Table tennis clubs, coaches and keen home players often practise alone. They need balls sent to them as a partner would send them: at a chosen pace, speed, height and spin, to left and right in turn. The product is a floor-standing, mains-powered table tennis ball launcher. It stands at the end of a standard table, 760 mm high, 1,525 mm wide and 2,740 mm long.

It is sold through specialist dealers, who also replace worn parts with hand tools. Players clear a jammed ball without tools, and must not reach mains parts while they do so. One person rolls the machine into place, where it must stay put. It works indoors, in dry and dusty halls.

It takes two things the maker already sells: a catch net on an upright pin 18 mm thick, and a wired control box with a run key, on a 5-pin GX16 plug.

The maker is a small builder of sports equipment. Tooling must suit the volume below, and one fitter assembles each machine at a bench.

| Need | Target or limit |
|---|---|
| Yearly volume | 3,000 |
| Ball | 40 mm, 2.7 g |
| Balls aboard | at least 100 |
| Feed, adjustable | 30 to 80 balls a minute |
| Ball speed | up to at least 15 m/s |
| Sweep, in step with the feed | at least 15° each way |
| Elevation | level to at least 35° |
| Spin | any direction |
| Muzzle height when level | 850 to 1,100 mm |
| Width, depth, height at any setting | 450 x 600 x 1,200 mm |
| Mass, empty | 14 kg |
| Electrical rating | 230 V, 110 W |
| Stability | stands on a 10° slope |
| Electrical safety | IEC 60335-1 |

## Design

## What the table and the ball ask for

With the muzzle over the table's end, the head turns about an axis some 190 mm behind it. The far corners then lie atan(762 / 2,930) = 14.6° off centre, so 15° of sweep covers the table. At 80 balls a minute one leaves every 0.75 s. A ball that rolls out at 15 m/s carries 0.3 J of travel and 0.2 J of spin.

The other load cases are a knock on the head, a stalled ball, and someone lifting the machine by its column: 13.6 kg x 9.81 = 133 N.

## Balls low, head high

A hopper above the head would feed by gravity. It would have to clear the head, which reaches about 1,090 mm when tilted. A hundred balls need 100 x 33.5 cm³ / 0.62 = 5.4 litres, or 90 mm of depth over 200 x 300 mm. With one ball's height for a feeder, that passes 1,200 mm.

So the hopper sits low in front, its rim at 547 mm, where it slides under the table. The balls are lifted instead. A bucket belt needs a return run and moving parts over the column's full height. Pushing the balls up as a queue needs only a plain tube, 48 mm outside and 43 mm inside.

## One wheel against a sprung pad

Two driven wheels could throw a ball without spin. With the same motor on each, normal running would take 2 x 1.9 + 0.55 = 4.35 A at 24 V, or 104 W, and the supply's losses would take the plug above 110 W. One wheel stays within the rating in normal running. The price is that every ball spins, and spin rises with speed.

The tyre is 50 mm across. At 14,000 rpm its surface runs at 36.7 m/s, and a ball rolling between it and a fixed pad leaves at half that, 18 m/s. The gap is 37 mm, so a 40 mm ball must find 3 mm, shared between the pad's travel and the rubber. Two springs of 2.3 N/mm each, preloaded by 3 mm, press with 14 N, and with 23 N at the end of the pad's 2 mm travel.

Even over the pad's full 17 mm, reaching 15 m/s takes 0.0027 x 15² / (2.4 x 0.017) = 15 N at the tyre. That needs a friction coefficient of 0.65 at the highest nip, and more below it, so speed has to be tested. The tyre stores about 5 J at that speed. The 34 W motor therefore only restores what each ball takes.

## Pushing the queue

A 150 mm acetal wheel with six pockets takes balls from the inlet and drives them round a U-shaped track into the riser. A wire pawl steadies the queue; the 300:1 gearmotor holds its weight. In the hopper, a spring-wire arm strikes the balls that bridge the outlet, and folds back past a wedged one.

The gearmotor gives 0.69 N m at 19 rpm, enough for 114 balls a minute. About 21 balls of height weigh 0.56 N, or 0.04 N m at the 74 mm pitch radius. I estimate 0.1 N m at the stirrer, which costs 0.3 N m through its 3:1 gearing, and 0.3 N m at the turning head, which costs 0.26 N m. The sum is 0.6 N m before gear losses. That is thin, so the plastic bearings are greased with silicone PTFE grease, which does not attack ABS.

## Left and right in step

A separate sweep motor would need sensing to stay in step. Instead an 81-tooth gear on the feed wheel's shaft drives a 27-tooth pinion. A toothed belt and zinc mitre gears carry the motion to an upright shaft behind the riser. That shaft turns three times per wheel turn, once for every two balls. A crank and an 87 mm link swing the head: asin(11 / 38) = 17° each way.

Moving the crank pin round an eccentric would change the width but also the timing. Here the eccentric peg moves a slide along one radius of the drum, so the throw runs from 11 mm to nothing and the timing stays. A dog clutch stops the sweep altogether.

## Elevation and spin by hand

A rigid elbow fits only one elevation. A coiled spring hose, 49 mm across, follows the head from level to 40°, where moulded stops end the travel. The head hangs on two trunnions, so the bore stays clear. The lock must hold 1 N m. A friction coefficient of 0.2 on two faces at about 8.5 mm radius asks for some 300 N of clamp, which an M5 knob gives with about 0.7 N m by hand.

For spin, the whole barrel rolls 180° each way in the tilt body, under a thumbscrew. Only the motor's lead limits it. A second thumbscrew is tightened on a seat of its own, and its tip keeps the barrel in while the first is slack.

## Column, housing and foot

A 10 N push at the head bends the riser by about 0.1 mm. Its socket matters more: 0.1 mm of clearance over 21.5 mm would let the head lean 3 mm, so two screws draw the tube to one side. Lifting puts 67 N on each screw.

The base is cast iron. On short front lobes, with the castors 292 mm apart at the rear only, a sideways push of about 11 N at head height would tip the machine, and a hand at the locks can push harder. So four arms set the braked castors 330 mm apart, front and rear: 133 x (165 - 17 mm trail) / 963 = 20 N. The centre of gravity lies some 49 mm in front of the riser by estimate, so toward the rear it takes 133 x (99 - 17 + 49) / 963 = 18 N. Aluminium of the same shape would leave only 15 N sideways.

## Shapes that suit 3,000 a year

The volume should carry moulds, so one piece can hold many functions. Moulded walls are mostly 2.5 mm, with 1° of draft and 0.6° in bores. ABS makes the shells, in V0 grade around mains and motors; glass-filled nylon takes the head's loads; acetal runs against other pieces. The aluminium housing frame is die cast with its sockets, flange and pegs, then bored where the tubes fit. The base is sand cast. Flat steel pieces are laser cut and need no tool. Tubes are sawn; the riser, the inlet tube and the barrel are then drilled in a jig.

Motors, power supply, castors, bronze bushes, belt and hose are bought.

## Leads and stalls

The enclosed 24 V, 4.5 A supply sits behind the steel chassis. Chassis, frame and supply are earthed. Because the door opens by hand, a screwed cover shuts in the cord's cores, fuse and switch. Near the door's free edge, a reed switch stands on a post of the frame, 12 mm from a magnet on the shut door, and opens by 20 mm. Those 8 mm let the free edge open 8 x 381 / 354 = 9 mm; beside the hinge they would let it open over 90 mm, enough for a hand. The switch's lead runs under the track, clear of the guard plate. It lies in series with the run key, so an open door stops both motors, and so does a switch that has come off. They start again only after the key has been turned off and on. The throw motor's lead climbs a conduit behind the riser, parts at a coupler and hangs in a free loop to the head. A stall on either motor stops both.

## Assembly and service

Tubes and cap go onto the frame, and the frame onto the base. The feeder is built on its chassis and enters from one side; the gear cover, feed motor and door follow. Then come the hopper, shelf, sweep box, yoke and barrel. Marks on the track, dial and case set the sweep's timing.

A dealer changes the throw wheel with a screwdriver, by removing three guard screws and one wheel screw.

## Against the brief

- **Volume:** the processes are usual at 3,000 a year; whether the tooling pays isn't shown, and its cost per machine must be worked out.
- **Balls aboard:** met; 100 fill the hopper to the brim, with about 30 more in the duct.
- **Feed:** the gearmotor's speed allows 80 a minute, at 13.3 rpm. Its torque leaves 0.69 - 0.6 = 0.09 N m for gear losses and the balls' friction; if tests show that to be too little, a slower, stronger gearmotor must go in. Steady running at 5 rpm is to be tested.
- **Ball speed:** 18 m/s by wheel speed; grip to be tested at 15 m/s, with dusty balls too. If they slip, the pad needs stiffer springs.
- **Sweep:** met, 17° against 15°.
- **Elevation:** met, 0 to 40° against 35°.
- **Spin:** any direction is met, but there is no spinless ball.
- **Muzzle height:** met, 963 mm, within 850 to 1,100 mm.
- **Size:** met, about 440 x 530 x 1,090 mm against 450 x 600 x 1,200 mm, with the door shut, brake pedals outward, the cord's bend included and the motor rolled upward.
- **Mass:** about 13.6 kg by estimate, of which the base is 5.8 kg; to be weighed.
- **Rating:** met. It counts normal running, where the motors take 59 W at 24 V: 59 / 0.8 = 74 W at the plug, even if the supply is only 80% efficient. For moments, with both at their current limits, the supply gives 107 W, and its losses take the plug above 110 W.
- **Stability:** about 28° by estimate, toward the rear, with the centre of gravity some 250 mm up: atan(131 / 250); to be tested at 10°, with and without the net. Whether the brakes hold it there isn't shown either.
- **Safety standard:** to be tested. There is no emergency stop; the run key, the control plug and the mains switch each cut both drives. A start could catch a hand inside, so opening the door cuts them too.
- **Jams:** met at the feed wheel, behind the door and four thumbscrews, once the feed motor's lead is unplugged by hand. Met in the coiled bend, where the barrel draws out by hand once the throw motor's lead is parted and both thumbscrews are backed out of the barrel's groove; a set screw as keeper would need a hex key. Not shown for a ball stuck in the riser: a way to push it out by hand has to be worked out.
- **Net and control box:** met, with a 19 mm socket and a GX16 socket.
- **Dusty halls:** open. Dust enters by the hopper and the vents, and what it does to the greased gears and bearings must be found in a long run.

Every open point above holds up the release. Two checks come first: the first machine must be weighed against 14 kg, and pushed at its locks to find whether 18 N is enough. If it isn't, the rear castors must stand further back; if more than the 20 N sideways is needed, the column must be shorter too.

design.py (build123d, millimetres) builds the pieces and their assembly, and ends with product, the parts list, where each made piece names the folder of its shop programs. Its other words: bodies: what moves as one, the first standing still; joins: how the copies of a body hold; joints: a tree, each at 0 in the pose drawn; stops: copies that meet at the end of a range; loops: pins that close a linkage; couples: gears, screws, belts and cables; followers: pushed along until they touch; springs: their two ends; cables: drawn only; order: each copy with the way it comes from, and how far; show: about six seconds of the product at work; along: threaded on before the wire is fixed; carries: the load of its use; yearly: how many are made in a year; spec: the ratings, loads, sizes and flows of such a product; drives: what moves each axis; tools: tool points with their payload. Part 1 of 4:

FILE: design.py
"""Table tennis ball launcher with one throw wheel. The riser stands on x = y = 0, the hopper toward -y, the door toward +x."""

import math
from bisect import bisect
from itertools import accumulate
from typing import NamedTuple

from build123d import *


# Mouldings
WALL = 2.5
DRAFT = 1.0
FINE_DRAFT = 0.6  # bores, bosses and ribs
RUNNING = 0.02  # off the radius of a turned journal
BUSH_GRIP = 0.08  # off a bush's seat; what sits on the shaft traps its flange
ENTRY = 0.6  # lead-in chamfers
SET_D = 4  # set screws
SUNK_D, SUNK_SEAT = 6.72, 6.8  # the head of a countersunk M3 screw, and its countersink

# Ball duct
BALL_D = 40
CHANNEL = BALL_D + 4
TUBE_D, TUBE_BORE, TUBE_EDGE = 48, 43, 0.3
TUBE_SEAT = TUBE_D + 0.25
INLET_Y, STIRRER_Y, CONDUIT_Y, PAN_SHAFT_Y = -170, -113, 30, 87
REAR_TUBE_D, REAR_TUBE_WALL = 16, 1.5
CONDUIT_D, CONDUIT_WALL = 10, 1

# Base
BASE_UNDER, BASE_PARTING, BASE_TOP = 68, 82, 90
BOLT_SEAT_Z, WAIST_Z = 76, 73
BASE_WALL, BASE_DRAFT = 7, 2
BASE_SIDE = [(191, -248, 26), (191, -182, 26), (45, -164, 20), (45, 58, 80), (191, 70, 26), (191, 137, 26)]
WAIST_Y = (-148, -22)
CASTOR_D, CASTOR_TRAIL, CASTOR_WIDTH = 52, 17, 42
CASTORS = [(-165, -208, -55), (165, -208, 35), (-165, 99, -50), (165, 99, 150)]  # x, y, angle of the trail from -y
BASE_BOLTS = [(x, y) for x in (-13, 13) for y in (-212, 75)]

# Housing: places are (y, z)
HOUSING_FRONT, HOUSING_REAR, HOUSING_TOP = -246, 133, 310
HOUSING = [(HOUSING_FRONT, BASE_TOP, 6), (HOUSING_REAR, BASE_TOP, 6), (HOUSING_REAR, HOUSING_TOP, 15), (HOUSING_FRONT, HOUSING_TOP, 55)]
FRAME_X, FRAME_WALL, FLANGE_WIDTH = 31, 4.4, 6.7
FLOOR_X = -CHANNEL / 2  # the face of flange and track that the balls pass
CHASSIS_T = 2.28
CHASSIS_IN = FLOOR_X - WALL
CHASSIS_OUT = CHASSIS_IN - CHASSIS_T
CHASSIS_SCREWS = [(-233, 135), (-233, 240), (120, 124), (120, 282), (-10, 103), (55, 297)]
PEG_D, PEG_PLAY = 4, 0.1
CHASSIS_PEGS, CAP_PEGS = [(70, 297), (-233, 165)], [(0, 60), (0, -85)]  # the first stands in a hole, the second in a slot
COVER_SCREWS = [(-226, 109), (114, 109), (113, 292), (-210, 276)]
CAP_SCREWS = [(x, y) for x in (-15, 15) for y in (-137, -68, 54, 103)]
TUBE_FOOT = HOUSING_TOP - 1.5
FOOT_D, FOOT_BORE, FOOT_TOP = 55.2, TUBE_D + 0.1, 330  # the frame's sockets for inlet tube and riser
FOOT_SCREW_Z, INLET_SCREWS, RISER_SCREWS = 321, (40, 140), (-40, -140)  # angles round the tubes
GLAND_Z, SWITCH_Z, FUSE_Z, SOCKET_Z = 166, 240, 202, 132  # in the rear wall
SWITCH_HOLE, SWITCH_SINK = (19.4, 12.9), 2.1  # a KCD1 rocker's cut-out; the recess leaves its clips a 2 mm wall

# Covers
COVER_X, COVER_EDGE, COVER_BLEND, COVER_DRAFT = 47, 10, 2, 2
COVER_FRONT, COVER_REAR, COVER_LOW, COVER_HIGH = HOUSING_FRONT + 2, HOUSING_REAR - 2, BASE_TOP + 2, HOUSING_TOP - 2
COVER = [(COVER_FRONT, COVER_LOW, 11), (COVER_REAR, COVER_LOW, 11), (COVER_REAR, COVER_HIGH, 13), (COVER_FRONT, COVER_HIGH, 55)]
FIELD_LOW, FIELD_REAR = 113, 122
COVER_FIELDS = [  # outline, height, edge radius
    ([(-232, FIELD_LOW, 63), (-58, FIELD_LOW, 11), (-58, 302, 11), (-166, 302, 11), (-166, 239, 3), (-232, 239, 63)], 66, 8),
    ([(-80, FIELD_LOW + 1, 6), (40, FIELD_LOW + 1, 6), (40, 237, 6), (-80, 237, 6)], 53, 4),
    ([(12, 150, 9), (FIELD_REAR, 150, 9), (FIELD_REAR, 261, 9), (12, 261, 9)], 60, 6),
    ([(14, FIELD_LOW + 2, 9), (FIELD_REAR + 1, FIELD_LOW + 2, 9), (FIELD_REAR + 1, 188, 9), (14, 188, 9)], 65, 6),
]
VENT_AT, VENT_PITCH, VENT_COUNT, VENT_D = (66, 223), 7.5, (10, 6), 3.4
DOOR_PANEL, DOOR_PANEL_X = [(-152, 161, 9), (46, 161, 9), (46, 270, 9), (-152, 270, 9)], 58
DOME_D, DOME_X = 90, 78
WINDOW = [(-200, 113, 4), (-82, 113, 14), (-82, 141, 14), (-191, 141, 4)]
WINDOW_T = 1.5
KNOB_AT, MAGNET_X = (-221, 197), 38.5
HINGE_Y, HINGE_D, HINGE_PIN_D = 137.5, 7, 3
HINGE_Z, KNUCKLE, HINGE_LUG = (114, 286), 10, 6  # outer ends of the door's knuckles
HINGE_PLAY = (0.2, 0.8)  # under and over the knuckles
DOOR_OPENS = 95
STAY_PIN, STAY_SCREW, STAY_Z = (36, 77), (24, -45), 96.5  # the door's stay: (x, y) on the door and in the frame's floor
STAY_WIDTH, STAY_T, STAY_SLOT = 10, 1.9, 4.3

# Feeder
WHEEL_AT = (-96, 201)
PITCH_R = WHEEL_AT[0] - INLET_Y
RISE_R = -WHEEL_AT[0]
TRACK_LOW, TRACK_TOP = WHEEL_AT[1] - PITCH_R, 298
WHEEL_D, WHEEL_WIDTH, POCKETS = 150, 11, 6
STRIPPER_X = WHEEL_WIDTH / 2 + 1.5
GUARD_POSTS = [(-198, 245), (-170, 131), (2, 146), (-28, 286)]
MOTOR_POSTS = [(-138, 280), (-85, 290), (-52, 276)]
BRACKET_X = 14
PAWL_AT, PAWL_WIRE = (33, 232), 1.2
WHEEL_SHAFT_D, WHEEL_SHAFT_X = 8, (-42, 0)
WHEEL_BOSS_X = (-26.5, -12)
GEARMOTOR_D, GEARMOTOR_HOLES = 37, 31
HEX_FLATS, HEX_X = 14, (1.5, 11.5)

# Take-off drives
MODULE, MAIN_TEETH, PINION_TEETH, BACKLASH = 1.5, 81, 27, 0.25
GEAR_X = (-34.7, -28.7)
CROSS_Z = WHEEL_AT[1] + math.sqrt((MODULE * (MAIN_TEETH + PINION_TEETH) / 2) ** 2 - (STIRRER_Y - WHEEL_AT[0]) ** 2)
SHAFT_D, HUB_PLAY, PIN_D, PIN_X = 6, 0.03, 2, -38.5
CROSS_SHAFT_X = (-43, -7)
PULLEY_TEETH, PULLEY_D, PULLEY_END = 12, 18.25, -42.3  # T5 belt
MITRE_TEETH, MITRE_FACE, MITRE_PIN, MITRE_BACK = 20, (6.5, 9.6), 13.3, 16.8  # module 1, measured from the cones' apex
CROSS_PHASE = 180 / MITRE_TEETH
MESH_ANGLE = math.degrees(math.atan2(CROSS_Z - WHEEL_AT[1], STIRRER_Y - WHEEL_AT[0]))
TIMING_TEETH = 4  # meshed so many teeth on, the wheel is half-way through each push when the sweep reverses
FEED_PHASE = MESH_ANGLE + (MESH_ANGLE + 180 - CROSS_PHASE - 180 / PINION_TEETH) * PINION_TEETH / MAIN_TEETH + TIMING_TEETH * 360 / MAIN_TEETH
BEARING_SCREW_PITCH = 24
BUSH_D, BUSH_LENGTH, BUSH_FLANGE = 10, 8, 2
BUSH_DEPTH = BUSH_LENGTH - BUSH_FLANGE + 0.3
LOW_BUSH_Z = CROSS_Z + MITRE_BACK + 0.2

# Supply and board
SUPPLY_AT, SUPPLY_SIZE, SUPPLY_HOLES = (67, 186.5), (97, 129, 30), 55
BOARD_AT, BOARD_SIZE, BOARD_T, BOARD_HOLES = (59, 165), (60, 104), 1.6, (51, 95)
BOARD_X = CHASSIS_OUT + 8
GROMMETS, EARTH_AT = [(52, 260), (102, 259.5)], (115, 262)
MAINS_Y, MAINS_Z, MAINS_TOP, MAINS_WALL = (91, HOUSING_REAR - FRAME_WALL - 0.2), (150, 271.5), 16, 2
MAINS_SCREWS = [(103, 144), (85, 238)]
DOOR_SWITCH_AT, DOOR_SWITCH_X, DOOR_SWITCH_SIZE = (-217, 255), 12.5, (14, 27, 10)  # each half of a magnetic contact, near the door's free edge; 12 mm part them when the door is shut
LEAD_D, LEAD_HOLE, LEAD_GRIP = 4, 6.5, 2.5  # the throw motor's lead and its grommets
COUPLER_D, COUPLER_LENGTH = 6, 13  # each half of the lead's coupler, which lies in the conduit
LEAD_BUSH_D = 8  # lines the frame's hole under the conduit, and lets the coupler pass

# Top cap and column
CAP_Y, CAP_WIDTH, CAP_TOP = (-200.5, 118), 61, 354
OIL_HOLE_Y = -58
STIRRER_BOSS_D, STIRRER_BOSS_TOP, STIRRER_TOP, BAR_Z = 29, 375, 440, 432  # the shaft's top and the bar's height
BAR_D, BAR_COIL_R, BAR_COILS, BAR_PITCH, STIRRER_EYE_Z = 1.2, 5, 5, 1.4, (405, 430)
BAR_TAIL, BAR_ROOT, BAR_ARM, BAR_HOOK_R = 6, 9, 40, 4  # behind the shaft's axis, from there to the coil, and on to the hook
REAR_TUBE_Z = (340, 798)
INLET_TOP, RISER_TOP, CONDUIT_TOP = 394, 842, 792.5
CLIP_Z, CLIP_WALL, CLIP_SOCKET_Y, CLIP_SOCKET_D = (617, 647), 3, -39, 19

# Hopper: rows of z, front y, rear y, half width, fullness across and along
HOPPER_ROWS = [
    (390, -196.7, -143.3, 26.7, 2, 2),
    (404, -197.8, -142.2, 27.8, 2, 2),
    (414, -201, -135, 33, 2, 2),
    (419, -206, -108, 46, 2.1, 2.2),
    (424, -215, -78, 63, 2.3, 2.8),
    (432, -233, -59, 80, 2.6, 3.5),
    (446, -265, -49, 92, 2.8, 4.1),
    (463, -299, -46.5, 97, 2.9, 4.4),
    (479, -322, -45.5, 99, 3, 4.6),
    (499, -333, -44.7, 100.5, 3, 4.7),
    (544, -337, -43, 102, 3, 4.7),
]
RIM_Z, RIM_SKIRT, RIM_SCREW_Z = (528, 547), 4.5, 536
RIM_PAD, RIM_PAD_WIDTH = 2, 8
COLLAR_D, COLLAR_Z, NECK_R = 59, (372, 390), 25.9

# Shelf and oscillator box
BOX_X, BOX_Y, BOX_TOP = 61, (62, 112), 886
SHELF_UNDER, SHELF_TOP, CLAMP_UNDER, CLAMP_D = 784, 795, 780, 59
SHELF_BUSH_Z = 812
BOX_SCREW_X, BOX_SCREW_Z = 50, 811
BOX_OIL_HOLES = [(-25, 834), (-40, 826)]  # x, z
CRANK_TEETH, CRANK_GEAR_Z, DRUM_D = 34, (869, 875), 24  # module 1
CRANK_AT, ECCENTRIC = (-CRANK_TEETH, PAN_SHAFT_Y), 5.5  # the throw runs from twice this offset to nothing
CRANK_WEB_D, CRANK_WEB_Z, CRANK_PEG_D = 17, 864, 3
SLIDE_SIZE, SLIDE_Z, SLIDE_PLAY = (20, 22), 861.5, 0.1
RAIL_LENGTH, RAIL_Y, RAIL_UNDER, DIAL_PEG_R = 14, (9, 13.5), 859.4, 8
DIAL_D, DIAL_Z = 46, (886.3, 891)
KNOB_GAP, KNOB_BORE, KNOB_SET_Z, KNOB_FLAT = 0.7, 12, 8, 2.5  # each knob is drawn onto its shaft's end, and set on a flat this far off the axis
DISC_HIGH, DISCS, DISC_WASHER = 0.7, 4, 1.5  # under each knob, in series: springs DIN 2093 18 x 6.2 x 0.4, 1 high when free
KNOB_ROOM_D, KNOB_ROOM = 21, DISC_WASHER + DISCS * DISC_HIGH - KNOB_GAP
SWEEP_KNOB_D, SWEEP_KNOB_Z = 27, (DIAL_Z[1] + KNOB_GAP, 910)
CRANK_TOP = SWEEP_KNOB_Z[0] + KNOB_BORE
LINK_LENGTH, LINK_T, LINK_BUSH_D, LINK_Z = 87, 1.9, 5, 859
PAN_PIN = (-38, 0)
CLUTCH_Z, CLUTCH_SEAT_Z, CLUTCH_PIN_Z, CLUTCH_TOP, CLUTCH_TRAVEL = 822, 850, 876.3, 878, 4
SET_COLLAR_H, PAN_SHAFT_TOP = 8, 883
MODE_AT, MODE_ARM, MODE_FINGER_D = (-34, 825), 23, 5  # x, z
MODE_KNOB_D, MODE_KNOB_LENGTH = 31, 19
MODE_BOSS_Y = BOX_Y[1] + 3
MODE_HALF = math.degrees(math.asin(CLUTCH_TRAVEL / 2 / MODE_ARM))

# Pan joint and yoke
SLEEVE_D, SLEEVE_Z, KEEPER_Z = 57, (822, 863.5), 854
SLEEVE_SCREW_Z = (827, 837)
TABLE_D, TABLE_UNDER, TABLE_SPLIT, TABLE_TOP = 100, 865, 871, 885
NECK_D, NECK_TOP, BEND_FOOT = 56, 895, 881
PAN_RANGE, KEEPER_RANGE = 17, 22  # what the crank drives, and what the keeper's slot allows
ARM_X, ARM_BOSS_X, ARM_BOSS_D = (34.5, 45), 55, 42
ARM_SCREWS = [(x, y) for x in (-39, 39) for y in (-12, 12)]
ARM_PEGS = [(x, y) for x in (-39.5, 39.5) for y in (-4.5, 4.5)]
PIVOT = (-90, 963)  # y, z
ARM = [(-18, TABLE_TOP - 4), (25, TABLE_TOP - 4), (-50, 984, 25), (-111, 984, 21), (-111, 942, 21), (-61, 942, 18)]
TRIM = [(-17, 887, 1.5), (19, 887, 1.5), (-68, 988, 7)]
BEND_D, BEND_WIRE, BEND_COILS = 49, 1.5, 40  # two pins between the coils keep each end in its seat
BEND_R, BEND_PULL = 68, 8  # its own tension draws its middle inside that arc

# Head: lengths are measured forward from the tilt axis
TILT, TILT_RANGE, ROLL = 3, (0, 40), 5  # degrees above level, and toward the motor
BODY_D, BODY_BORE, BODY_S = 66, 57.3, (-22, 25.5)
BODY_FLOOR_S, BEND_SEAT_S = -6, -13
TRUNNION_D, TRUNNION_FLATS, TRUNNION_X = 14, 11.5, (-64, 54.5)
STOP_R, STOP_D, STOP_X = 14, 7, (26.5, 39.5)
SHOULDER_D, GROOVE_D = 19, 54
LOCK_NUT, LOCK_NUT_X, LOCK_STUD = (8, 4), 39, 20  # square nuts DIN 557 M5, across and high
THUMB_ANGLE, THUMB_NUT_R, THUMB_BOSS_R, THUMB_STUD = 50, 33, 40, 25  # the spin lock, above level on the motor's side
HANDWHEEL_D, HANDWHEEL_X = 44, (55.5, 75)
SCALE_D, SCALE_S, COLLAR_END = 74, (22, 29), 31.5
BARREL_BORE, BARREL_S = 42, (-5.5, 96)
THROW_D, THROW_WIDTH, HUB_D, SQUEEZE = 50, 18, 38, 1.5
THROW_S, THROW_UP = 57, BALL_D / 2 + THROW_D / 2 - SQUEEZE
SCOOP_D, PAD_SIZE, PAD_RISE, PAD_TRAVEL = THROW_D + 3, (10, 17), 1.5, 2  # a ball presses the pad back by its rise
PAD_SCREWS, MOUNT_SCREWS = (THROW_S - 14, THROW_S + 14), (THROW_S - 15, THROW_S + 15)
PAD_SHOULDER_D, PAD_SHOULDER = 4, 10
PAD_SPRING_D, PAD_SPRING_WIRE, PAD_SPRING_LENGTH = 5.8, 0.6, 7
HOLDER_UNDER = -29.2
MOUNT_D, MOUNT_X, MOTOR_FACE_X, MOUNT_LOW = 50, (16, 38), 19, -13
MOTOR_D, MOTOR_LENGTH, MOTOR_SHAFT_D, MOTOR_HOLES = 36, 50, 3.175, 25  # size 545
CAN_D, CAN_STEP, CAN_END = 45, 78, 84
GUARD_R, GUARD_X, GUARD_SCREW_R, GUARD_SCREWS = 33.5, (-14, 27), 30.1, (8, 90, 172)
ARBOR_D, ARBOR_X, ARBOR_PIN_X, ARBOR_SET_X = 8, (-7.5, 8, 15), -0.5, 11.5
HANDLE_X, HANDLE_LENGTH, HANDLE_FLOOR = 30, 42, 4

SIDE = Location(Plane.YZ)  # a piece drawn in (y, z), its height along x
FORWARD = Location(Plane.XZ)  # a piece drawn in (x, z), its height along -y


# ---------------------------------------------------------------- sketches and features


class Drilled(NamedTuple):
    """A hole that is drilled in a jig; a tapped one is drawn at its thread's diameter."""

    at: tuple
    along: tuple
    d: float
    depth: float
    tapped: bool = False
    sunk: float = 0  # across its countersink


def polar(r, degrees, centre=(0, 0)):
    return centre[0] + r * math.cos(math.radians(degrees)), centre[1] + r * math.sin(math.radians(degrees))


def facing(point, way):
    """A place at point whose z points that way."""
    return Location(Plane(point, z_dir=way))


def outline(corners, inset=0):
    """A face through corners (x, y) or (x, y, radius), drawn in by inset all round."""
    if sum(a[0] * b[1] - a[1] * b[0] for a, b in zip(corners, [*corners[1:], corners[0]])) < 0:
        corners = corners[::-1]
    points, bends, edges = [Vector(*c[:2]) for c in corners], [], []
    for k, corner in enumerate(corners):
        come, go = (points[k] - points[k - 1]).normalized(), (points[(k + 1) % len(points)] - points[k]).normalized()
        turn = math.atan2(come.cross(go).Z, come.dot(go))
        inward = Vector(-come.Y - go.Y, come.X + go.X).normalized()
        tip = points[k] + inward * (inset / math.cos(turn / 2))
        r = max(corner[2] - math.copysign(1, turn) * inset, 0) if len(corner) > 2 else 0
        leg = r * math.tan(abs(turn) / 2)
        bends.append((tip - come * leg, tip + inward * math.copysign(r / math.cos(turn / 2) - r, turn), tip + go * leg))
    for before, (start, middle, end) in zip([bends[-1], *bends], bends):
        if (start - before[2]).length > 1e-6:
            edges.append(Edge.make_line(before[2], start))
        if (end - start).length > 1e-6:
            edges.append(Edge.make_three_point_arc(start, middle, end))
    return Face(Wire(edges))


def oblong(x0, x1, y0, y1, r=0):
    return outline([(x0, y0, r), (x1, y0, r), (x1, y1, r), (x0, y1, r)])


def disc(d, at=(0, 0)):
    return Pos(*at) * Face(Wire.make_circle(d / 2))


def hexagon(flats):
    return outline([polar(flats / math.sqrt(3), 60 * k) for k in range(6)])


def ray(r0, r1, width, degrees, at=(0, 0)):
    """A radial strip."""
    return Pos(*at) * Rot(0, 0, degrees) * oblong(r0, r1, -width / 2, width / 2)


def prism(sketch, z0, z1, draft=DRAFT, edge=0):
    """The sketch extruded from z0 to z1, narrowing by draft, its far edge rounded."""
    with BuildPart() as block:
        extrude(sketch, amount=abs(z1 - z0), dir=(0, 0, 1), taper=draft)
        if edge:
            fillet(block.faces().sort_by(Axis.Z)[-1].edges(), edge)
    return Pos(0, 0, z0) * (block.part if z1 > z0 else block.part.mirror(Plane.XY))


def pad(sketch, z0, z1, draft=DRAFT, edge=0):
    add(prism(sketch, z0, z1, draft, edge))


def pocket(sketch, z0, z1, draft=DRAFT, edge=0):
    add(prism(sketch, z0, z1, draft, edge), mode=Mode.SUBTRACT)


def cone(d, z0, z1, at=(0, 0), draft=FINE_DRAFT):
    """A round of diameter d at z0 that narrows by draft toward z1."""
    start = Plane((*at, z0), x_dir=(1, 0, 0), z_dir=(0, 0, z1 - z0))
    if not draft:
        return Solid.make_cylinder(d / 2, abs(z1 - z0), start)
    return Solid.make_cone(d / 2, d / 2 - abs(z1 - z0) * math.tan(math.radians(draft)), abs(z1 - z0), start)


def bosses(d, z0, z1, places=((0, 0),), draft=FINE_DRAFT):
    add([cone(d, z0, z1, at, draft) for at in places])


def holes(d, z0, z1, places=((0, 0),), draft=0):
    add([cone(d, z0, z1, at, draft) for at in places], mode=Mode.SUBTRACT)


def entries(d, z, way, places=((0, 0),), size=ENTRY):
    """The lead-in chamfers of upright bores that open at z and run up (1) or down (-1)."""
    holes(d + 2 * size, z, z + way * (size + 0.2), places, 45)


def radial(r, degrees, z, d, depth, **more):
    """A hole from radius r toward the upright axis."""
    return Drilled((*polar(r, degrees), z), (*polar(-1, degrees), 0), d, depth, **more)


def collar_hole(r, degrees, z, sunk=SUNK_SEAT):
    """For a countersunk M3 screw through a collar of radius r; its tip ends level with the tube's bore."""
    return radial(r, degrees, z, 3.4, r - TUBE_BORE / 2, sunk=sunk)


def tube_hole(degrees, z):
    return radial(TUBE_D / 2, degrees, z, 3, 7, tapped=True)


def cored(hole):
    """The moulded pilot of an upright bore that is drilled or reamed afterwards."""
    z = hole.at[2]
    holes(hole.d - 0.5, z, z + hole.along[2] * hole.depth, [hole.at[:2]], FINE_DRAFT)


def rod(d, start, way, length):
    return Solid.make_cylinder(d / 2, length, Plane(start, z_dir=way))


def drill(listed):
    add([rod(h.d, Vector(h.at) - Vector(h.along), h.along, h.depth + 1) for h in listed], mode=Mode.SUBTRACT)
    for h in listed:
        if h.sunk:
            add(Solid.make_cone(h.sunk / 2 + 0.5, 0, h.sunk / 2 + 0.5, Plane(Vector(h.at) - Vector(h.along) / 2, z_dir=h.along)), mode=Mode.SUBTRACT)


def spun(profile, at=(0, 0)):
    """A profile of (r, z) or (r, z, corner radius), revolved about an upright axis."""
    with BuildPart() as ring:
        revolve(Plane.XZ * outline(profile), Axis.Z)
    return Pos(*at) * ring.part


def turned(profile, at=(0, 0), mode=Mode.ADD):
    add(spun(profile, at), mode=mode)


def bearing_of(start, end):
    """The angle of the line from start to end."""
    return math.degrees(math.atan2(end[1] - start[1], end[0] - start[0]))


def lean(height, draft=FINE_DRAFT):
    """How far a drafted wall leans over that height."""
    return abs(height) * math.tan(math.radians(draft))


def flank(teeth, module, backlash):
    """Radii along an involute flank, each with half the tooth's angle there."""
    pitch = teeth * module / 2
    base, root, tip = pitch * math.cos(math.radians(20)), pitch - 1.25 * module, pitch + module
    involute = lambda r: math.tan(math.acos(base / r)) - math.acos(base / r)
    half = lambda r: math.degrees((math.pi * module - backlash) / 4 / pitch + involute(pitch) - involute(max(r, base)))
    return [(r, half(r)) for r in (root, pitch, tip)]


def toothed(teeth, side):
    """A wheel's face from the three (radius, half angle) points of one flank."""
    edges, step = [], 360 / teeth
    for k in range(teeth):
        up, down = ([polar(r, k * step + way * half) for r, half in side] for way in (-1, 1))
        following = polar(side[0][0], (k + 1) * step - side[0][1])
        edges += [Edge.make_three_point_arc(*up), Edge.make_line(up[2], down[2]), Edge.make_three_point_arc(*down[::-1]), Edge.make_line(down[0], following)]
    return Face(Wire(edges))


def spur(teeth, module):
    return toothed(teeth, flank(teeth, module, BACKLASH))


def oval(row, grow=0, rise=0):
    """A level section of the hopper."""
    z, front, rear, half, across, along = row
    power = lambda value, fullness: math.copysign(abs(value) ** (2 / fullness), value) if abs(value) > 1e-9 else 0
    turns = [k * math.pi / 400 for k in range(801)]
    fine = [Vector((half + grow) * power(math.cos(t), across), (front + rear) / 2 + ((rear - front) / 2 + grow) * power(math.sin(t), along), z + rise) for t in turns]
    run = [0, *accumulate((b - a).length for a, b in zip(fine, fine[1:]))]
    spots = [(bisect(run, s := run[-1] * k / 32) - 1, s) for k in (*range(4, 32), *range(4))]
    points = [fine[i] + (fine[i + 1] - fine[i]) * ((s - run[i]) / (run[i + 1] - run[i])) for i, s in spots]
    return Wire([Edge.make_spline(points, periodic=True, parameters=list(range(33)))])


def even(rows, count=42):
    """Rows at even steps, on curves that pass through the given ones and never overshoot them."""
    steps = [math.dist(a[:4], b[:4]) for a, b in zip(rows, rows[1:])]
    rates = [[(v - u) / h for u, v in zip(a, b)] for a, b, h in zip(rows, rows[1:], steps)]
    slopes = [rates[0], *([2 * p * q / (p + q) if p * q > 0 else 0 for p, q in zip(a, b)] for a, b in zip(rates, rates[1:])), rates[-1]]
    out = []
    for i in range(count):
        s, k = i * sum(steps) / (count - 1), 0
        while k < len(steps) - 1 and s > steps[k]:
            s, k = s - steps[k], k + 1
        t, h = s / steps[k], steps[k]
        out.append([(1 + 2 * t) * (1 - t) ** 2 * a + t * (1 - t) ** 2 * h * p + t * t * (3 - 2 * t) * b + t * t * (t - 1) * h * q for a, b, p, q in zip(rows[k], rows[k + 1], slopes[k], slopes[k + 1])])
    return out


# ---------------------------------------------------------------- base and housing

BASE = BASE_SIDE + [(-x, y, r) for x, y, r in reversed(BASE_SIDE)]
BASE_HOLES = [Drilled((x, y, BASE_UNDER), (0, 0, 1), 8, 16, True) for x, y, _ in CASTORS] + [Drilled((*at, BOLT_SEAT_Z), (0, 0, 1), 6.6, BASE_TOP - BOLT_SEAT_Z + 1) for at in BASE_BOLTS]
BASE_HOLES += [Drilled((*STAY_SCREW, BASE_TOP), (0, 0, -1), 10, 13)]  # for the head of the stay's screw


def make_base(drilled=True):
    """An iron shell with four wide arms and a shallow waist."""
    ceiling = BASE_PARTING
    with BuildPart() as base:
        pad(outline(BASE), BASE_PARTING, BASE_TOP - 1.5, BASE_DRAFT, edge=6.4)
        pad(outline(BASE, 9), BASE_TOP - 2, BASE_TOP, 30)
        pad(outline(BASE), BASE_PARTING, BASE_UNDER, BASE_DRAFT, edge=3)
        waist = [(WAIST_Y[0] - 10, BASE_UNDER - 1), (WAIST_Y[1] + 10, BASE_UNDER - 1), (WAIST_Y[1], WAIST_Z, 4), (WAIST_Y[0], WAIST_Z, 4)]
        add(SIDE * prism(outline(waist), -70, 70, 0), mode=Mode.SUBTRACT)
        pocket(outline(BASE, BASE_WALL), BASE_UNDER - 1, ceiling, BASE_DRAFT, edge=3)
        for r, seat, places in ((12, BASE_UNDER, [c[:2] for c in CASTORS]), (9, BOLT_SEAT_Z, BASE_BOLTS)):
            add([spun([(0, seat), (r, seat), (r + lean(ceiling - seat, 4), ceiling, 2.5), (r + 4.5, ceiling), (r + 4.5, ceiling + 1), (0, ceiling + 1)], at) for at in places])
        if drilled:
            drill(BASE_HOLES)
    return base.part


HINGE_LUGS = [(low, low + HINGE_LUG) for low in (HINGE_Z[0] - HINGE_PLAY[0] - HINGE_LUG, HINGE_Z[1] + HINGE_PLAY[1])]
FRAME_HOLES = [Drilled((HINGE_Y, HINGE_LUGS[0][0], FRAME_X), (0, 1, 0), HINGE_PIN_D + 0.2, HINGE_LUG + 2), Drilled((HINGE_Y, HINGE_LUGS[1][1], FRAME_X), (0, -1, 0), HINGE_PIN_D + 0.2, HINGE_LUG + 2)]
FRAME_HOLES += [Drilled((STAY_SCREW[1], BASE_TOP, STAY_SCREW[0]), (0, 1, 0), 4, 11, True)]
UPRIGHT = SIDE.inverse()  # the product's own axes, seen from a piece drawn in (y, z)
FOOT_HOLES = [(y, collar_hole(FOOT_D / 2 - lean(FOOT_SCREW_Z - TUBE_FOOT, DRAFT), angle, FOOT_SCREW_Z)) for y, angles in ((INLET_Y, INLET_SCREWS), (0, RISER_SCREWS)) for angle in angles]
FRAME_HOLES += [hole._replace(at=(y + hole.at[1], hole.at[2], hole.at[0]), along=(hole.along[1], 0, hole.along[0])) for y, hole in FOOT_HOLES]


def frame_wall(x):
    """The band's thickness at x."""
    return FRAME_WALL - lean(x - FLOOR_X, DRAFT)


def frame_openings():
    """What the side cores form in the top, bottom and rear walls, each in the frame's own coordinates."""
    down = lambda d, x, y: rod(d, (y, HOUSING_TOP + 1, x), (0, -1, 0), 7)
    top = [down(TUBE_BORE, 0, y) for y in (INLET_Y, 0)] + [down(26, 0, y) for y in (STIRRER_Y, PAN_SHAFT_Y)]
    top += [down(LEAD_BUSH_D, 0, CONDUIT_Y)] + [down(5.2, x, y) for x, y in CAP_SCREWS]
    bottom = [rod(6.6, (y, BASE_TOP - 1, x), (0, 1, 0), 7) for x, y in BASE_BOLTS] + [rod(10, (y, BASE_TOP - 1, x), (0, 1, 0), 7) for x, y in CAP_SCREWS]
    rear = [rod(d, (HOUSING_REAR + 1, z, 0), (-1, 0, 0), 7) for d, z in ((12.2, GLAND_Z), (12.2, FUSE_Z), (16.2, SOCKET_Z))]
    for depth, grow in ((6, 0), (SWITCH_SINK, 1.5)):
        high, wide = (size / 2 + grow for size in SWITCH_HOLE)
        rear.append(prism(oblong(HOUSING_REAR - depth, HOUSING_REAR + 1, SWITCH_Z - high, SWITCH_Z + high), -wide, wide, 0))
    return top, bottom, rear


def make_frame(machined=True):
    """The black band round the housing, a die casting; it bears the column in a bored socket, and the chassis on a flange."""
    tubes = [(0, INLET_Y), (0, 0)]
    with BuildPart() as frame:
        pad(outline(HOUSING), -FRAME_X, FRAME_X, 0)
        pocket(outline(HOUSING, frame_wall(FRAME_X)), FRAME_X, FLOOR_X, edge=0.5)
        pocket(outline(HOUSING, FRAME_WALL - 0.7), -FRAME_X, CHASSIS_IN, edge=0.5)
        pocket(outline(HOUSING, FRAME_WALL + FLANGE_WIDTH), CHASSIS_IN, FLOOR_X, 0)
        bosses(14, CHASSIS_IN, FLOOR_X, CHASSIS_SCREWS + CHASSIS_PEGS, 0)
        holes(4.5, CHASSIS_IN, FLOOR_X, CHASSIS_SCREWS)
        add([prism(disc(PEG_D, at), CHASSIS_IN, CHASSIS_OUT - 1.2, edge=1) for at in CHASSIS_PEGS])
        # sockets for the tubes and pegs for the cap
        add([UPRIGHT * cone(FOOT_D, TUBE_FOOT, FOOT_TOP, at, DRAFT) for at in tubes])
        add([UPRIGHT * cone(FOOT_BORE - 0.5, FOOT_TOP, TUBE_FOOT, at) for at in tubes], mode=Mode.SUBTRACT)
        add([UPRIGHT * cone(FOOT_BORE + 2, FOOT_TOP, FOOT_TOP - 1.5, at, 45) for at in tubes], mode=Mode.SUBTRACT)
        add(UPRIGHT * prism(oblong(-CONDUIT_D / 2 - 1, CONDUIT_D / 2 + 1, 20, CONDUIT_Y), FOOT_TOP, HOUSING_TOP), mode=Mode.SUBTRACT)
        add([UPRIGHT * prism(disc(PEG_D, at), HOUSING_TOP, HOUSING_TOP + 4, edge=1) for at in CAP_PEGS])
        # post for the door's magnet
        pad(oblong(HOUSING_FRONT + 5, KNOB_AT[0], KNOB_AT[1] - 9, KNOB_AT[1] + 9), CHASSIS_IN, FLOOR_X, 0)
        pad(oblong(HOUSING_FRONT + 1.5, KNOB_AT[0], KNOB_AT[1] - 1.8, KNOB_AT[1] + 1.8), FLOOR_X, FRAME_X - 6)
        bosses(17, CHASSIS_IN, MAGNET_X + 2, [KNOB_AT], DRAFT)
        holes(12, CHASSIS_IN, MAGNET_X - WALL, [KNOB_AT], DRAFT)
        holes(10.1, MAGNET_X, MAGNET_X + 2, [KNOB_AT])
        # hollow post for the door's switch, well away from that magnet
        y, z = DOOR_SWITCH_AT
        pad(oblong(HOUSING_FRONT + 5, y, z - 8, z + 8), CHASSIS_IN, FLOOR_X, 0)
        pad(oblong(HOUSING_FRONT + 1.5, y, z - 1.8, z + 1.8), FLOOR_X, DOOR_SWITCH_X - 6)
        pad(oblong(y - 7, y + 7, z - 12, z + 12), CHASSIS_IN, DOOR_SWITCH_X)
        pocket(oblong(y - 4.5, y + 4.5, z - 9.5, z + 9.5), CHASSIS_IN, DOOR_SWITCH_X - WALL)
        # hinge lugs, and the ridge on which the door's stay slides
        for low, high in HINGE_LUGS:
            pad(oblong(HOUSING_REAR - 1, HINGE_Y + HINGE_D / 2, low, high), FRAME_X - HINGE_D / 2, FRAME_X, 0)
            pad(oblong(HOUSING_REAR, HINGE_Y + HINGE_D / 2, low, high), FRAME_X, FRAME_X + HINGE_D / 2, 0)
        pad(oblong(STAY_SCREW[1] - 5, STAY_SCREW[1] + 5, BASE_TOP + 1, STAY_Z + 0.6, 1.5), FLOOR_X, FRAME_X - 1)
        for openings in frame_openings():
            add(openings, mode=Mode.SUBTRACT)
        if machined:
            add([UPRIGHT * cone(FOOT_BORE, FOOT_TOP, TUBE_FOOT, at, 0) for at in tubes], mode=Mode.SUBTRACT)
            drill(FRAME_HOLES)
    return frame.part


CROSS_SHAFTS = [(STIRRER_Y, CROSS_Z), (PAN_SHAFT_Y, CROSS_Z)]
BEARING_SCREWS = [(y + side * BEARING_SCREW_PITCH / 2, z) for y, z in CROSS_SHAFTS for side in (-1, 1)]
SUPPLY_SCREWS = [(SUPPLY_AT[0], SUPPLY_AT[1] + side * SUPPLY_HOLES / 2) for side in (-1, 1)]
BOARD_SCREWS = [(BOARD_AT[0] + a * BOARD_HOLES[0] / 2, BOARD_AT[1] + b * BOARD_HOLES[1] / 2) for a in (-1, 1) for b in (-1, 1)]
CHASSIS_HOLES = [Drilled((*at, CHASSIS_T), (0, 0, -1), d, CHASSIS_T + 5, tapped) for d, tapped, places in ((5.4, False, [*CHASSIS_SCREWS, EARTH_AT]), (3, True, BEARING_SCREWS + MAINS_SCREWS), (4.2, False, BOARD_SCREWS), (PEG_D + PEG_PLAY, False, CHASSIS_PEGS[:1])) for at in places]


def peg_slot(d=PEG_D):
    """Lies along x."""
    r = (d + PEG_PLAY) / 2
    return oblong(-r - 0.8, r + 0.8, -r, r, r)


def make_chassis(drilled=True):
    """The steel plate between the balls' side and the gears' side."""
    with BuildPart() as chassis:
        pad(outline(HOUSING, FRAME_WALL), 0, CHASSIS_T, 0)
        for d, places in ((18.5, [WHEEL_AT]), (11.2, CROSS_SHAFTS), (10, GROMMETS), (4.5, GUARD_POSTS), (4, COVER_SCREWS), (3.4, SUPPLY_SCREWS)):
            holes(d, 0, CHASSIS_T, places)
        pocket(Pos(*CHASSIS_PEGS[1]) * Rot(0, 0, bearing_of(*CHASSIS_PEGS)) * peg_slot(), 0, CHASSIS_T, 0)
        if drilled:
            drill(CHASSIS_HOLES)
    return chassis.part


def make_gear_cover():
    """The fixed gold cover; its raised fields lie over gears and supply."""
    fields = [(COVER, COVER_X, COVER_EDGE), *COVER_FIELDS]
    with BuildPart() as cover:
        for corners, height, edge in fields:
            pad(outline(corners), -FRAME_X, -height, COVER_DRAFT, edge)
        fillet([edge for edge in cover.edges() if edge.is_interior], COVER_BLEND)
        for corners, height, edge in fields:
            pocket(outline(corners, WALL), -FRAME_X, WALL - height, COVER_DRAFT, edge - WALL)
        with Locations((*VENT_AT, -COVER_X - 10)), GridLocations(VENT_PITCH, VENT_PITCH, *VENT_COUNT):
            Cylinder(VENT_D / 2, 10, mode=Mode.SUBTRACT)
        bosses(7, 1 - COVER_X, CHASSIS_OUT, COVER_SCREWS)
        holes(2.8, CHASSIS_OUT, WALL - COVER_X, COVER_SCREWS)
        holes(5, -COVER_X, 0.8 - COVER_X, COVER_SCREWS[:1], 30)
    return cover.part


KNUCKLES = [(HINGE_Z[0], 1), (HINGE_Z[1], -1)]


def door_pin_holes():
    return [rod(HINGE_PIN_D, (HINGE_Y, z, FRAME_X), (0, way, 0), KNUCKLE) for z, way in KNUCKLES]


def stay_pin_hole():
    return rod(HINGE_PIN_D, (STAY_PIN[1], COVER_LOW, STAY_PIN[0]), (0, 1, 0), 11)


def make_door():
    """The gold door, with a raised panel, a vented dome over the feed motor and a low window."""
    root = FRAME_X + 8
    with BuildPart() as door:
        pad(outline(COVER), FRAME_X, COVER_X, COVER_DRAFT, COVER_EDGE)
        pad(outline(DOOR_PANEL), root, DOOR_PANEL_X, COVER_DRAFT, 7)
        fillet(door.edges(Select.NEW), COVER_BLEND)
        pad(disc(DOME_D, WHEEL_AT), root, DOME_X, 5, 9)
        fillet(door.edges(Select.NEW), COVER_BLEND)
        pocket(outline(COVER, WALL), FRAME_X, COVER_X - WALL, COVER_DRAFT, COVER_EDGE - WALL)
        pocket(outline(DOOR_PANEL, WALL), root, DOOR_PANEL_X - WALL, COVER_DRAFT, 7 - WALL)
        pocket(disc(DOME_D - 2 * WALL, WHEEL_AT), root, DOME_X - WALL, 5, 9 - WALL)
        with BuildSketch(Plane.XY.offset(DOME_X)) as grille:
            with Locations(WHEEL_AT):
                Circle(23)
                Circle(19.5, mode=Mode.SUBTRACT)
                Circle(16)
                Circle(6, mode=Mode.SUBTRACT)
                for spoke in range(4):
                    Rectangle(50, 3, rotation=45 * spoke, mode=Mode.SUBTRACT)
        extrude(amount=-WALL, mode=Mode.SUBTRACT)
        pocket(outline(WINDOW), COVER_X, COVER_X - WALL, 0)
        holes(3.8, COVER_X, COVER_X - WALL, [KNOB_AT])
        for z, way in KNUCKLES:
            add(rod(HINGE_D, (HINGE_Y, z, FRAME_X), (0, way, 0), KNUCKLE))
            web = [(COVER_REAR - 1, FRAME_X), (HINGE_Y, FRAME_X), (HINGE_Y, FRAME_X + 3), (COVER_REAR - 1, FRAME_X + 7)]
            add(FORWARD * prism(outline(web), -z, -z - way * KNUCKLE, 0))
        # fork for the stay
        fork = prism(oblong(STAY_PIN[1] - 5.5, STAY_PIN[1] + 5.5, COVER_LOW, STAY_Z + STAY_T + 3.2), COVER_X, FRAME_X + 0.5)
        add(fork & prism(outline(COVER, 1), FRAME_X, COVER_X - 1, COVER_DRAFT, COVER_EDGE - 1))
        pocket(oblong(STAY_PIN[1] - 6.5, STAY_PIN[1] + 6.5, STAY_Z - 0.3, STAY_Z + STAY_T + 0.3), FRAME_X, STAY_PIN[0] + STAY_WIDTH / 2 + 0.3, FINE_DRAFT)
        add([*door_pin_holes(), stay_pin_hole()], mode=Mode.SUBTRACT)
    return door.part


def make_door_stay():
    """The end of its slot stops the door, well short of the mains cord.."""
    hinge = (FRAME_X, HINGE_Y)
    opened = polar(math.dist(hinge, STAY_PIN), bearing_of(hinge, STAY_PIN) + DOOR_OPENS, hinge)
    near, far = math.dist(STAY_PIN, STAY_SCREW) - 4, math.dist(opened, STAY_SCREW) + 2
    with BuildPart() as stay:
        pad(oblong(-STAY_WIDTH / 2, far + 5, -STAY_WIDTH / 2, STAY_WIDTH / 2, STAY_WIDTH / 2), 0, STAY_T, 0)
        pocket(oblong(near, far, -STAY_SLOT / 2, STAY_SLOT / 2, STAY_SLOT / 2), 0, STAY_T, 0)
        holes(HINGE_PIN_D + 0.25, 0, STAY_T)
    return stay.part


def make_window_bezel():
    with BuildPart() as bezel:
        pad(outline(WINDOW, -2.5), COVER_X, COVER_X + 1.5, 10)
        pad(outline(WINDOW, 0.1), COVER_X, COVER_X - WALL)
        pocket(outline(WINDOW, 1.2), COVER_X + 1.5, COVER_X - WALL)
    return bezel.part


def make_window():
    with BuildPart() as window:
        pad(outline(WINDOW, -5), 0, WINDOW_T, 0)
    return window.part


def make_door_knob():
    with BuildPart() as knob:
        pad(disc(18), 0, 15, 2, edge=3)
        turned([(3.2, 0), (6.8, 0), (6.5, 12.5), (3.4, 12.5)], mode=Mode.SUBTRACT)
        holes(2.8, 0, 12.5)
    return knob.part


# ---------------------------------------------------------------- feeder


def track_side(offset, top=TRACK_TOP):
    """The U that lies offset outside the path of the balls' centres."""
    return outline([(INLET_Y - offset, top), (INLET_Y - offset, TRACK_LOW - offset, PITCH_R + offset), (offset, TRACK_LOW - offset, RISE_R + offset), (offset, top)])


def stripper(z0, z1):
    """The rib beside the wheel that lifts the balls out of its pockets."""
    centre, r = (WHEEL_AT[0], TRACK_LOW + RISE_R), RISE_R - CHANNEL / 2
    rib = prism(disc(2 * r, centre), z0, z1) - cone(2 * (r - WALL), z0, z1, centre, -DRAFT)
    return rib & prism(oblong(WHEEL_AT[0] + 20, 0, 0, centre[1]), z0, z1)


PAWL_SLOT = (PAWL_AT[1] + 16.8, PAWL_AT[1] + 60)  # the spring presses on its lower end


def make_ball_track():
    """Leads the balls from the inlet round the wheel to the riser, and carries the wheel's bearing and the motor's posts."""
    half = CHANNEL / 2
    with BuildPart() as track:
        pad(track_side(half + WALL + 0.3), FLOOR_X, half, FINE_DRAFT)
        pocket(track_side(half + lean(CHANNEL), TRACK_TOP + 5), half, FLOOR_X, FINE_DRAFT)
        pad(track_side(half + WALL + 0.3), CHASSIS_IN, FLOOR_X, 0)
        pad(oblong(INLET_Y + half, INLET_Y + half + WALL, 261, TRACK_TOP), FLOOR_X, half, FINE_DRAFT)
        pad(oblong(-half - WALL, -half, 229, TRACK_TOP), FLOOR_X, half, FINE_DRAFT)
        add(stripper(FLOOR_X, -STRIPPER_X))
        pocket(oblong(STIRRER_Y - 18, STIRRER_Y + 18, CROSS_Z - 9, CROSS_Z + 9, 5), CHASSIS_IN, FLOOR_X, 0)
        bosses(18.3, FLOOR_X, WHEEL_BOSS_X[1], [WHEEL_AT])
        bosses(18.3, FLOOR_X, WHEEL_BOSS_X[0], [WHEEL_AT])
        holes(11, *WHEEL_BOSS_X, [WHEEL_AT])
        for x, way in zip(WHEEL_BOSS_X, (1, -1)):
            holes(12 - BUSH_GRIP, x, x + way * BUSH_DEPTH, [WHEEL_AT])
            entries(12, x, way, [WHEEL_AT], 0.4)
        pocket(ray(PITCH_R - 18, PITCH_R + 18, 1.2, FEED_PHASE + 360 / POCKETS, WHEEL_AT), FLOOR_X, FLOOR_X - 0.4, 0)  # timing mark: a rib of the wheel points along it
        bosses(10, CHASSIS_IN, half, GUARD_POSTS)
        holes(5, half, half - 6.5, GUARD_POSTS)
        holes(5, half - 6.5, -11, GUARD_POSTS, FINE_DRAFT)
        holes(3.4, CHASSIS_IN, -11, GUARD_POSTS, FINE_DRAFT)
        bosses(9, FLOOR_X, BRACKET_X, MOTOR_POSTS)
        holes(3.4, BRACKET_X, 1, MOTOR_POSTS, FINE_DRAFT)
        holes(5, CHASSIS_IN, 1, MOTOR_POSTS, FINE_DRAFT)
        # post and slot for the retaining spring
        pad(oblong(half + 1, PAWL_AT[0], PAWL_AT[1] - 1.2, PAWL_AT[1] + 1.2), CHASSIS_IN, -4, FINE_DRAFT)
        bosses(7.5, CHASSIS_IN, -PAWL_WIRE / 2, [PAWL_AT])
        holes(2.3, 0, -10, [PAWL_AT], FINE_DRAFT)
        holes(4, CHASSIS_IN, -10, [PAWL_AT], FINE_DRAFT)
        pocket(oblong(half - 2, half + 5, *PAWL_SLOT), half, -2)
    return track.part


def make_guard_plate():
    """Closes the track; it lifts off past the motor."""
    half = CHANNEL / 2
    with BuildPart() as guard:
        pad(track_side(half + WALL), half, half + WALL, 0)
        pocket(track_side(-half - WALL - 0.5, TRACK_TOP + 5), half, half + WALL, 0)
        bosses(14, half, half + WALL, GUARD_POSTS, 0)
        add(stripper(half, STRIPPER_X))
        holes(4.5, half, half + WALL, GUARD_POSTS)
    return guard.part


PAWL_START = 23
PAWL_BENDS = [(0, -185, 2.4), (51, -45, 4), (7, 0, 0)]  # straight, then bend angle and radius


def make_retaining_spring():
    """A pawl of hard-drawn wire; it steadies the queue in the riser, whose weight the wheel bears."""
    with BuildPart() as spring:
        with BuildLine() as path:
            eye = CenterArc((0, 0), PAWL_BENDS[0][2], PAWL_START, PAWL_BENDS[0][1])
            leg = PolarLine(eye @ 1, PAWL_BENDS[1][0], direction=eye % 1)
            knee = JernArc(leg @ 1, leg % 1, PAWL_BENDS[1][2], PAWL_BENDS[1][1])
            PolarLine(knee @ 1, PAWL_BENDS[2][0], direction=knee % 1)
        with BuildSketch(Plane(eye @ 0, z_dir=eye % 0)):
            Circle(PAWL_WIRE / 2)
        sweep(path=path.line)
    return spring.part


WHEEL_HUB_X = (WHEEL_BOSS_X[1] + BUSH_FLANGE + 0.2, 10.5)
WHEEL_PIN_X = -7.7
WHEEL_HOLES = [Drilled((0, 0, WHEEL_HUB_X[0]), (0, 0, 1), WHEEL_SHAFT_D + HUB_PLAY, 11), Drilled((0, 7.5, WHEEL_PIN_X), (0, -1, 0), PIN_D, 16)]


def make_delivery_wheel(drilled=True):
    """Six pockets; its hub is pinned to the wheel shaft, and the gearmotor's hexagon plugs into it."""
    back, face, pockets = -WHEEL_WIDTH / 2, WHEEL_WIDTH / 2, [polar(PITCH_R, k * 360 / POCKETS) for k in range(POCKETS)]
    with BuildPart() as wheel:
        bosses(WHEEL_D, back, face, draft=DRAFT)
        holes(TUBE_BORE + 0.4, face, back, pockets, DRAFT)
        room = cone(WHEEL_D - 2 * WALL, face, back + 3, draft=DRAFT).cut(*[cone(TUBE_BORE + 2 * WALL + 0.4, back, face, at, DRAFT) for at in pockets])
        add(room, mode=Mode.SUBTRACT)
        for k in range(POCKETS):
            pad(ray(5, PITCH_R - TUBE_BORE / 2 - 1, 2, k * 360 / POCKETS), back + 1, face - 1)
        bosses(HEX_FLATS + 7, back, WHEEL_HUB_X[1])
        bosses(15, back + 1, WHEEL_HUB_X[0])
        cored(WHEEL_HOLES[0])
        pocket(Rot(0, 0, 30) * hexagon(HEX_FLATS + 0.45), WHEEL_HUB_X[1], back + 3, FINE_DRAFT)
        if drilled:
            drill(WHEEL_HOLES)
    return wheel.part


HEX_HOLES = [Drilled((0, 0, HEX_X[1]), (0, 0, -1), SHAFT_D + HUB_PLAY, 13), Drilled((0, HEX_FLATS / 2, sum(HEX_X) / 2), (0, -1, 0), SET_D, HEX_FLATS / 2, True)]


def make_drive_hexagon():
    """Is set on the flat of the gearmotor's 6 mm shaft."""
    with BuildPart() as coupling:
        pad(hexagon(HEX_FLATS), *HEX_X, 0)
        drill(HEX_HOLES)
    return coupling.part


def shaft(d, z0, z1, cross_holes=()):
    """A steel shaft with chamfered ends and cross holes."""
    with BuildPart() as part:
        turned([(0, z0), (d / 2 - 0.4, z0), (d / 2, z0 + 0.4), (d / 2, z1 - 0.4), (d / 2 - 0.4, z1), (0, z1)])
        if cross_holes:
            drill(cross_holes)
    return part.part


def pin_holes(d, *heights):
    return [Drilled((0, d / 2, z), (0, -1, 0), PIN_D, d + 1) for z in heights]


WHEEL_SHAFT_HOLES = pin_holes(WHEEL_SHAFT_D, PIN_X, WHEEL_PIN_X)
CROSS_SHAFT_HOLES = pin_holes(SHAFT_D, PIN_X, -MITRE_PIN)


def make_wheel_shaft():
    return shaft(WHEEL_SHAFT_D, *WHEEL_SHAFT_X, WHEEL_SHAFT_HOLES)


def make_cross_shaft():
    return shaft(SHAFT_D, *CROSS_SHAFT_X, CROSS_SHAFT_HOLES)

def make_motor_bracket():
    with BuildPart() as bracket:
        pad(outline([(-144, 287, 6), (-144, 262, 10), (-116, 177, 20), (-76, 177, 20), (-46, 262, 10), (-46, 284, 6), (-85, 298, 15)]), 0, CHASSIS_T, 0)
        holes(4.6, 0, CHASSIS_T, MOTOR_POSTS)
        holes(12.2, 0, CHASSIS_T, [WHEEL_AT])
        holes(3.4, 0, CHASSIS_T, [polar(GEARMOTOR_HOLES / 2, 90 + 120 * k, WHEEL_AT) for k in range(3)])
    return bracket.part


MAIN_GEAR_HOLES = [Drilled((0, 0, GEAR_X[1]), (0, 0, -1), WHEEL_SHAFT_D + HUB_PLAY, 17), *pin_holes(15, PIN_X)]
PULLEY_HOLES = [Drilled((0, 0, GEAR_X[1]), (0, 0, -1), SHAFT_D + HUB_PLAY, 18), *pin_holes(PULLEY_D - 3.4, PIN_X)]
MITRE_HOLES = [Drilled((0, 0, MITRE_BACK), (0, 0, -1), SHAFT_D + HUB_PLAY, 14), *pin_holes(13, MITRE_PIN)]


def make_main_gear(drilled=True):
    outer, inner = GEAR_X
    rim = MODULE * MAIN_TEETH - 11
    with BuildPart() as gear:
        pad(spur(MAIN_TEETH, MODULE), outer, inner, 0)
        holes(rim, outer, inner - WALL, draft=2)
        for k in range(6):
            pad(ray(5, rim / 2 + 1, 2, 60 * k), inner - 1, outer + 0.5)
        bosses(15, inner, WHEEL_SHAFT_X[0])
        cored(MAIN_GEAR_HOLES[0])
        if drilled:
            drill(MAIN_GEAR_HOLES)
    return gear.part


def pulley_face():
    """Twelve grooves for a T5 belt; two of them take the cross pin."""
    r = PULLEY_D / 2
    return Rot(0, 0, 180 / PULLEY_TEETH) * toothed(PULLEY_TEETH, [(r - 1.7, 8.5), (r - 0.7, 7), (r, 5)])


def make_pinion(drilled=True):
    """Takes the drive from the main gear, for the stirrer and, by its pulley, for the pan."""
    outer, inner = GEAR_X
    with BuildPart() as pinion:
        pad(spur(PINION_TEETH, MODULE), outer, inner, 0)
        turned([(6, inner), (15.5, inner), (15.3, outer + WALL), (6.2, outer + WALL)], mode=Mode.SUBTRACT)
        pad(pulley_face(), outer, PULLEY_END, FINE_DRAFT)
        cored(PULLEY_HOLES[0])
        if drilled:
            drill(PULLEY_HOLES)
    return pinion.part


def make_pan_pulley(drilled=True):
    outer, inner = GEAR_X
    with BuildPart() as pulley:
        pad(pulley_face(), PULLEY_END, outer, FINE_DRAFT)
        bosses(23, PULLEY_END, PULLEY_END - 1.3, draft=0)
        bosses(12, outer, inner)
        cored(PULLEY_HOLES[0])
        if drilled:
            drill(PULLEY_HOLES)
    return pulley.part


def mitre_face(height):
    """A level section through the teeth: the involute of the back cone, seen from the apex."""
    pitch, slant = MITRE_TEETH / 2, math.sqrt(0.5)
    side = [(height * r * slant / (2 * pitch - r * slant), half / slant) for r, half in flank(MITRE_TEETH / slant, 1, BACKLASH)]
    return Pos(0, 0, height) * toothed(MITRE_TEETH, side)


def make_mitre_gear(drilled=True):
    """Of zinc, greased: its small teeth bear the feed motor's whole torque."""
    with BuildPart() as gear:
        loft([mitre_face(height) for height in MITRE_FACE], ruled=True)
        bosses(13, MITRE_FACE[1], MITRE_BACK, draft=DRAFT)
        holes(SHAFT_D - 0.4, MITRE_BACK, MITRE_FACE[0], draft=DRAFT)
        entries(SHAFT_D, MITRE_BACK, -1, size=0.4)
        if drilled:
            drill(MITRE_HOLES)
    return gear.part


def make_flange_bearing():
    """A plain acetal bearing for a cross shaft, greased with silicone PTFE grease."""
    reach = BEARING_SCREW_PITCH / 2
    with BuildPart() as bearing:
        pad(oblong(-reach - 4.5, reach + 4.5, -7.5, 7.5, 6), CHASSIS_IN, CHASSIS_IN + 3, 0)
        bosses(12, CHASSIS_IN + 3, -MITRE_BACK - 0.2)
        bosses(11, CHASSIS_IN, GEAR_X[1] + 0.2)
        holes(SHAFT_D + 0.15, GEAR_X[1], -MITRE_BACK)
        holes(3.4, CHASSIS_IN, CHASSIS_IN + 3, [(-reach, 0), (reach, 0)])
    return bearing.part


def mains_room(inset, beyond=0):
    (front, rear), (low, high) = MAINS_Y, MAINS_Z
    return outline([(front + inset, low + inset, 5 - inset), (rear + beyond, low + inset), (rear + beyond, high - inset), (front + inset, high - inset, 12 - inset)])


def flange_notch():
    """Where the mains cover passes over the frame's flange."""
    return prism(oblong(MAINS_Y[1] - FLANGE_WIDTH - 0.2, HOUSING_REAR, BASE_TOP, HOUSING_TOP), CHASSIS_IN, FLOOR_X + 0.2)


def make_mains_cover():
    """Stands on the chassis and shuts in the cord's cores, the fuse holder and the switch, since the door opens without a tool."""
    (low_y, low_z), (side_y, side_z), tab = *MAINS_SCREWS, CHASSIS_IN + MAINS_WALL
    with BuildPart() as cover:
        pad(mains_room(0), CHASSIS_IN, MAINS_TOP)
        pad(oblong(low_y - 5.5, low_y + 5.5, low_z - 5, MAINS_Z[0] + 1.5, 1), CHASSIS_IN, tab)
        pad(oblong(side_y - 5, MAINS_Y[0] + 1.5, side_z - 5.5, side_z + 5.5, 1), CHASSIS_IN, tab)
        pocket(mains_room(MAINS_WALL, 3), CHASSIS_IN, MAINS_TOP - MAINS_WALL)
        add(flange_notch(), mode=Mode.SUBTRACT)
        holes(3.4, CHASSIS_IN, tab, MAINS_SCREWS)
    return cover.part


def make_drive_board():
    with BuildPart() as board:
        pad(oblong(-BOARD_SIZE[0] / 2, BOARD_SIZE[0] / 2, -BOARD_SIZE[1] / 2, BOARD_SIZE[1] / 2), 0, BOARD_T, 0)
        holes(3.2, 0, BOARD_T, [(y - BOARD_AT[0], z - BOARD_AT[1]) for y, z in BOARD_SCREWS])
    return board.part


# ---------------------------------------------------------------- cap, column and hopper

BUSH_SEAT_Z = LOW_BUSH_Z + BUSH_FLANGE


def riser_keyhole():
    """The opening for riser and conduit."""
    return (disc(TUBE_SEAT) + disc(CONDUIT_D + 0.2, (0, CONDUIT_Y)) + oblong(-3, 3, 0, CONDUIT_Y)).face()
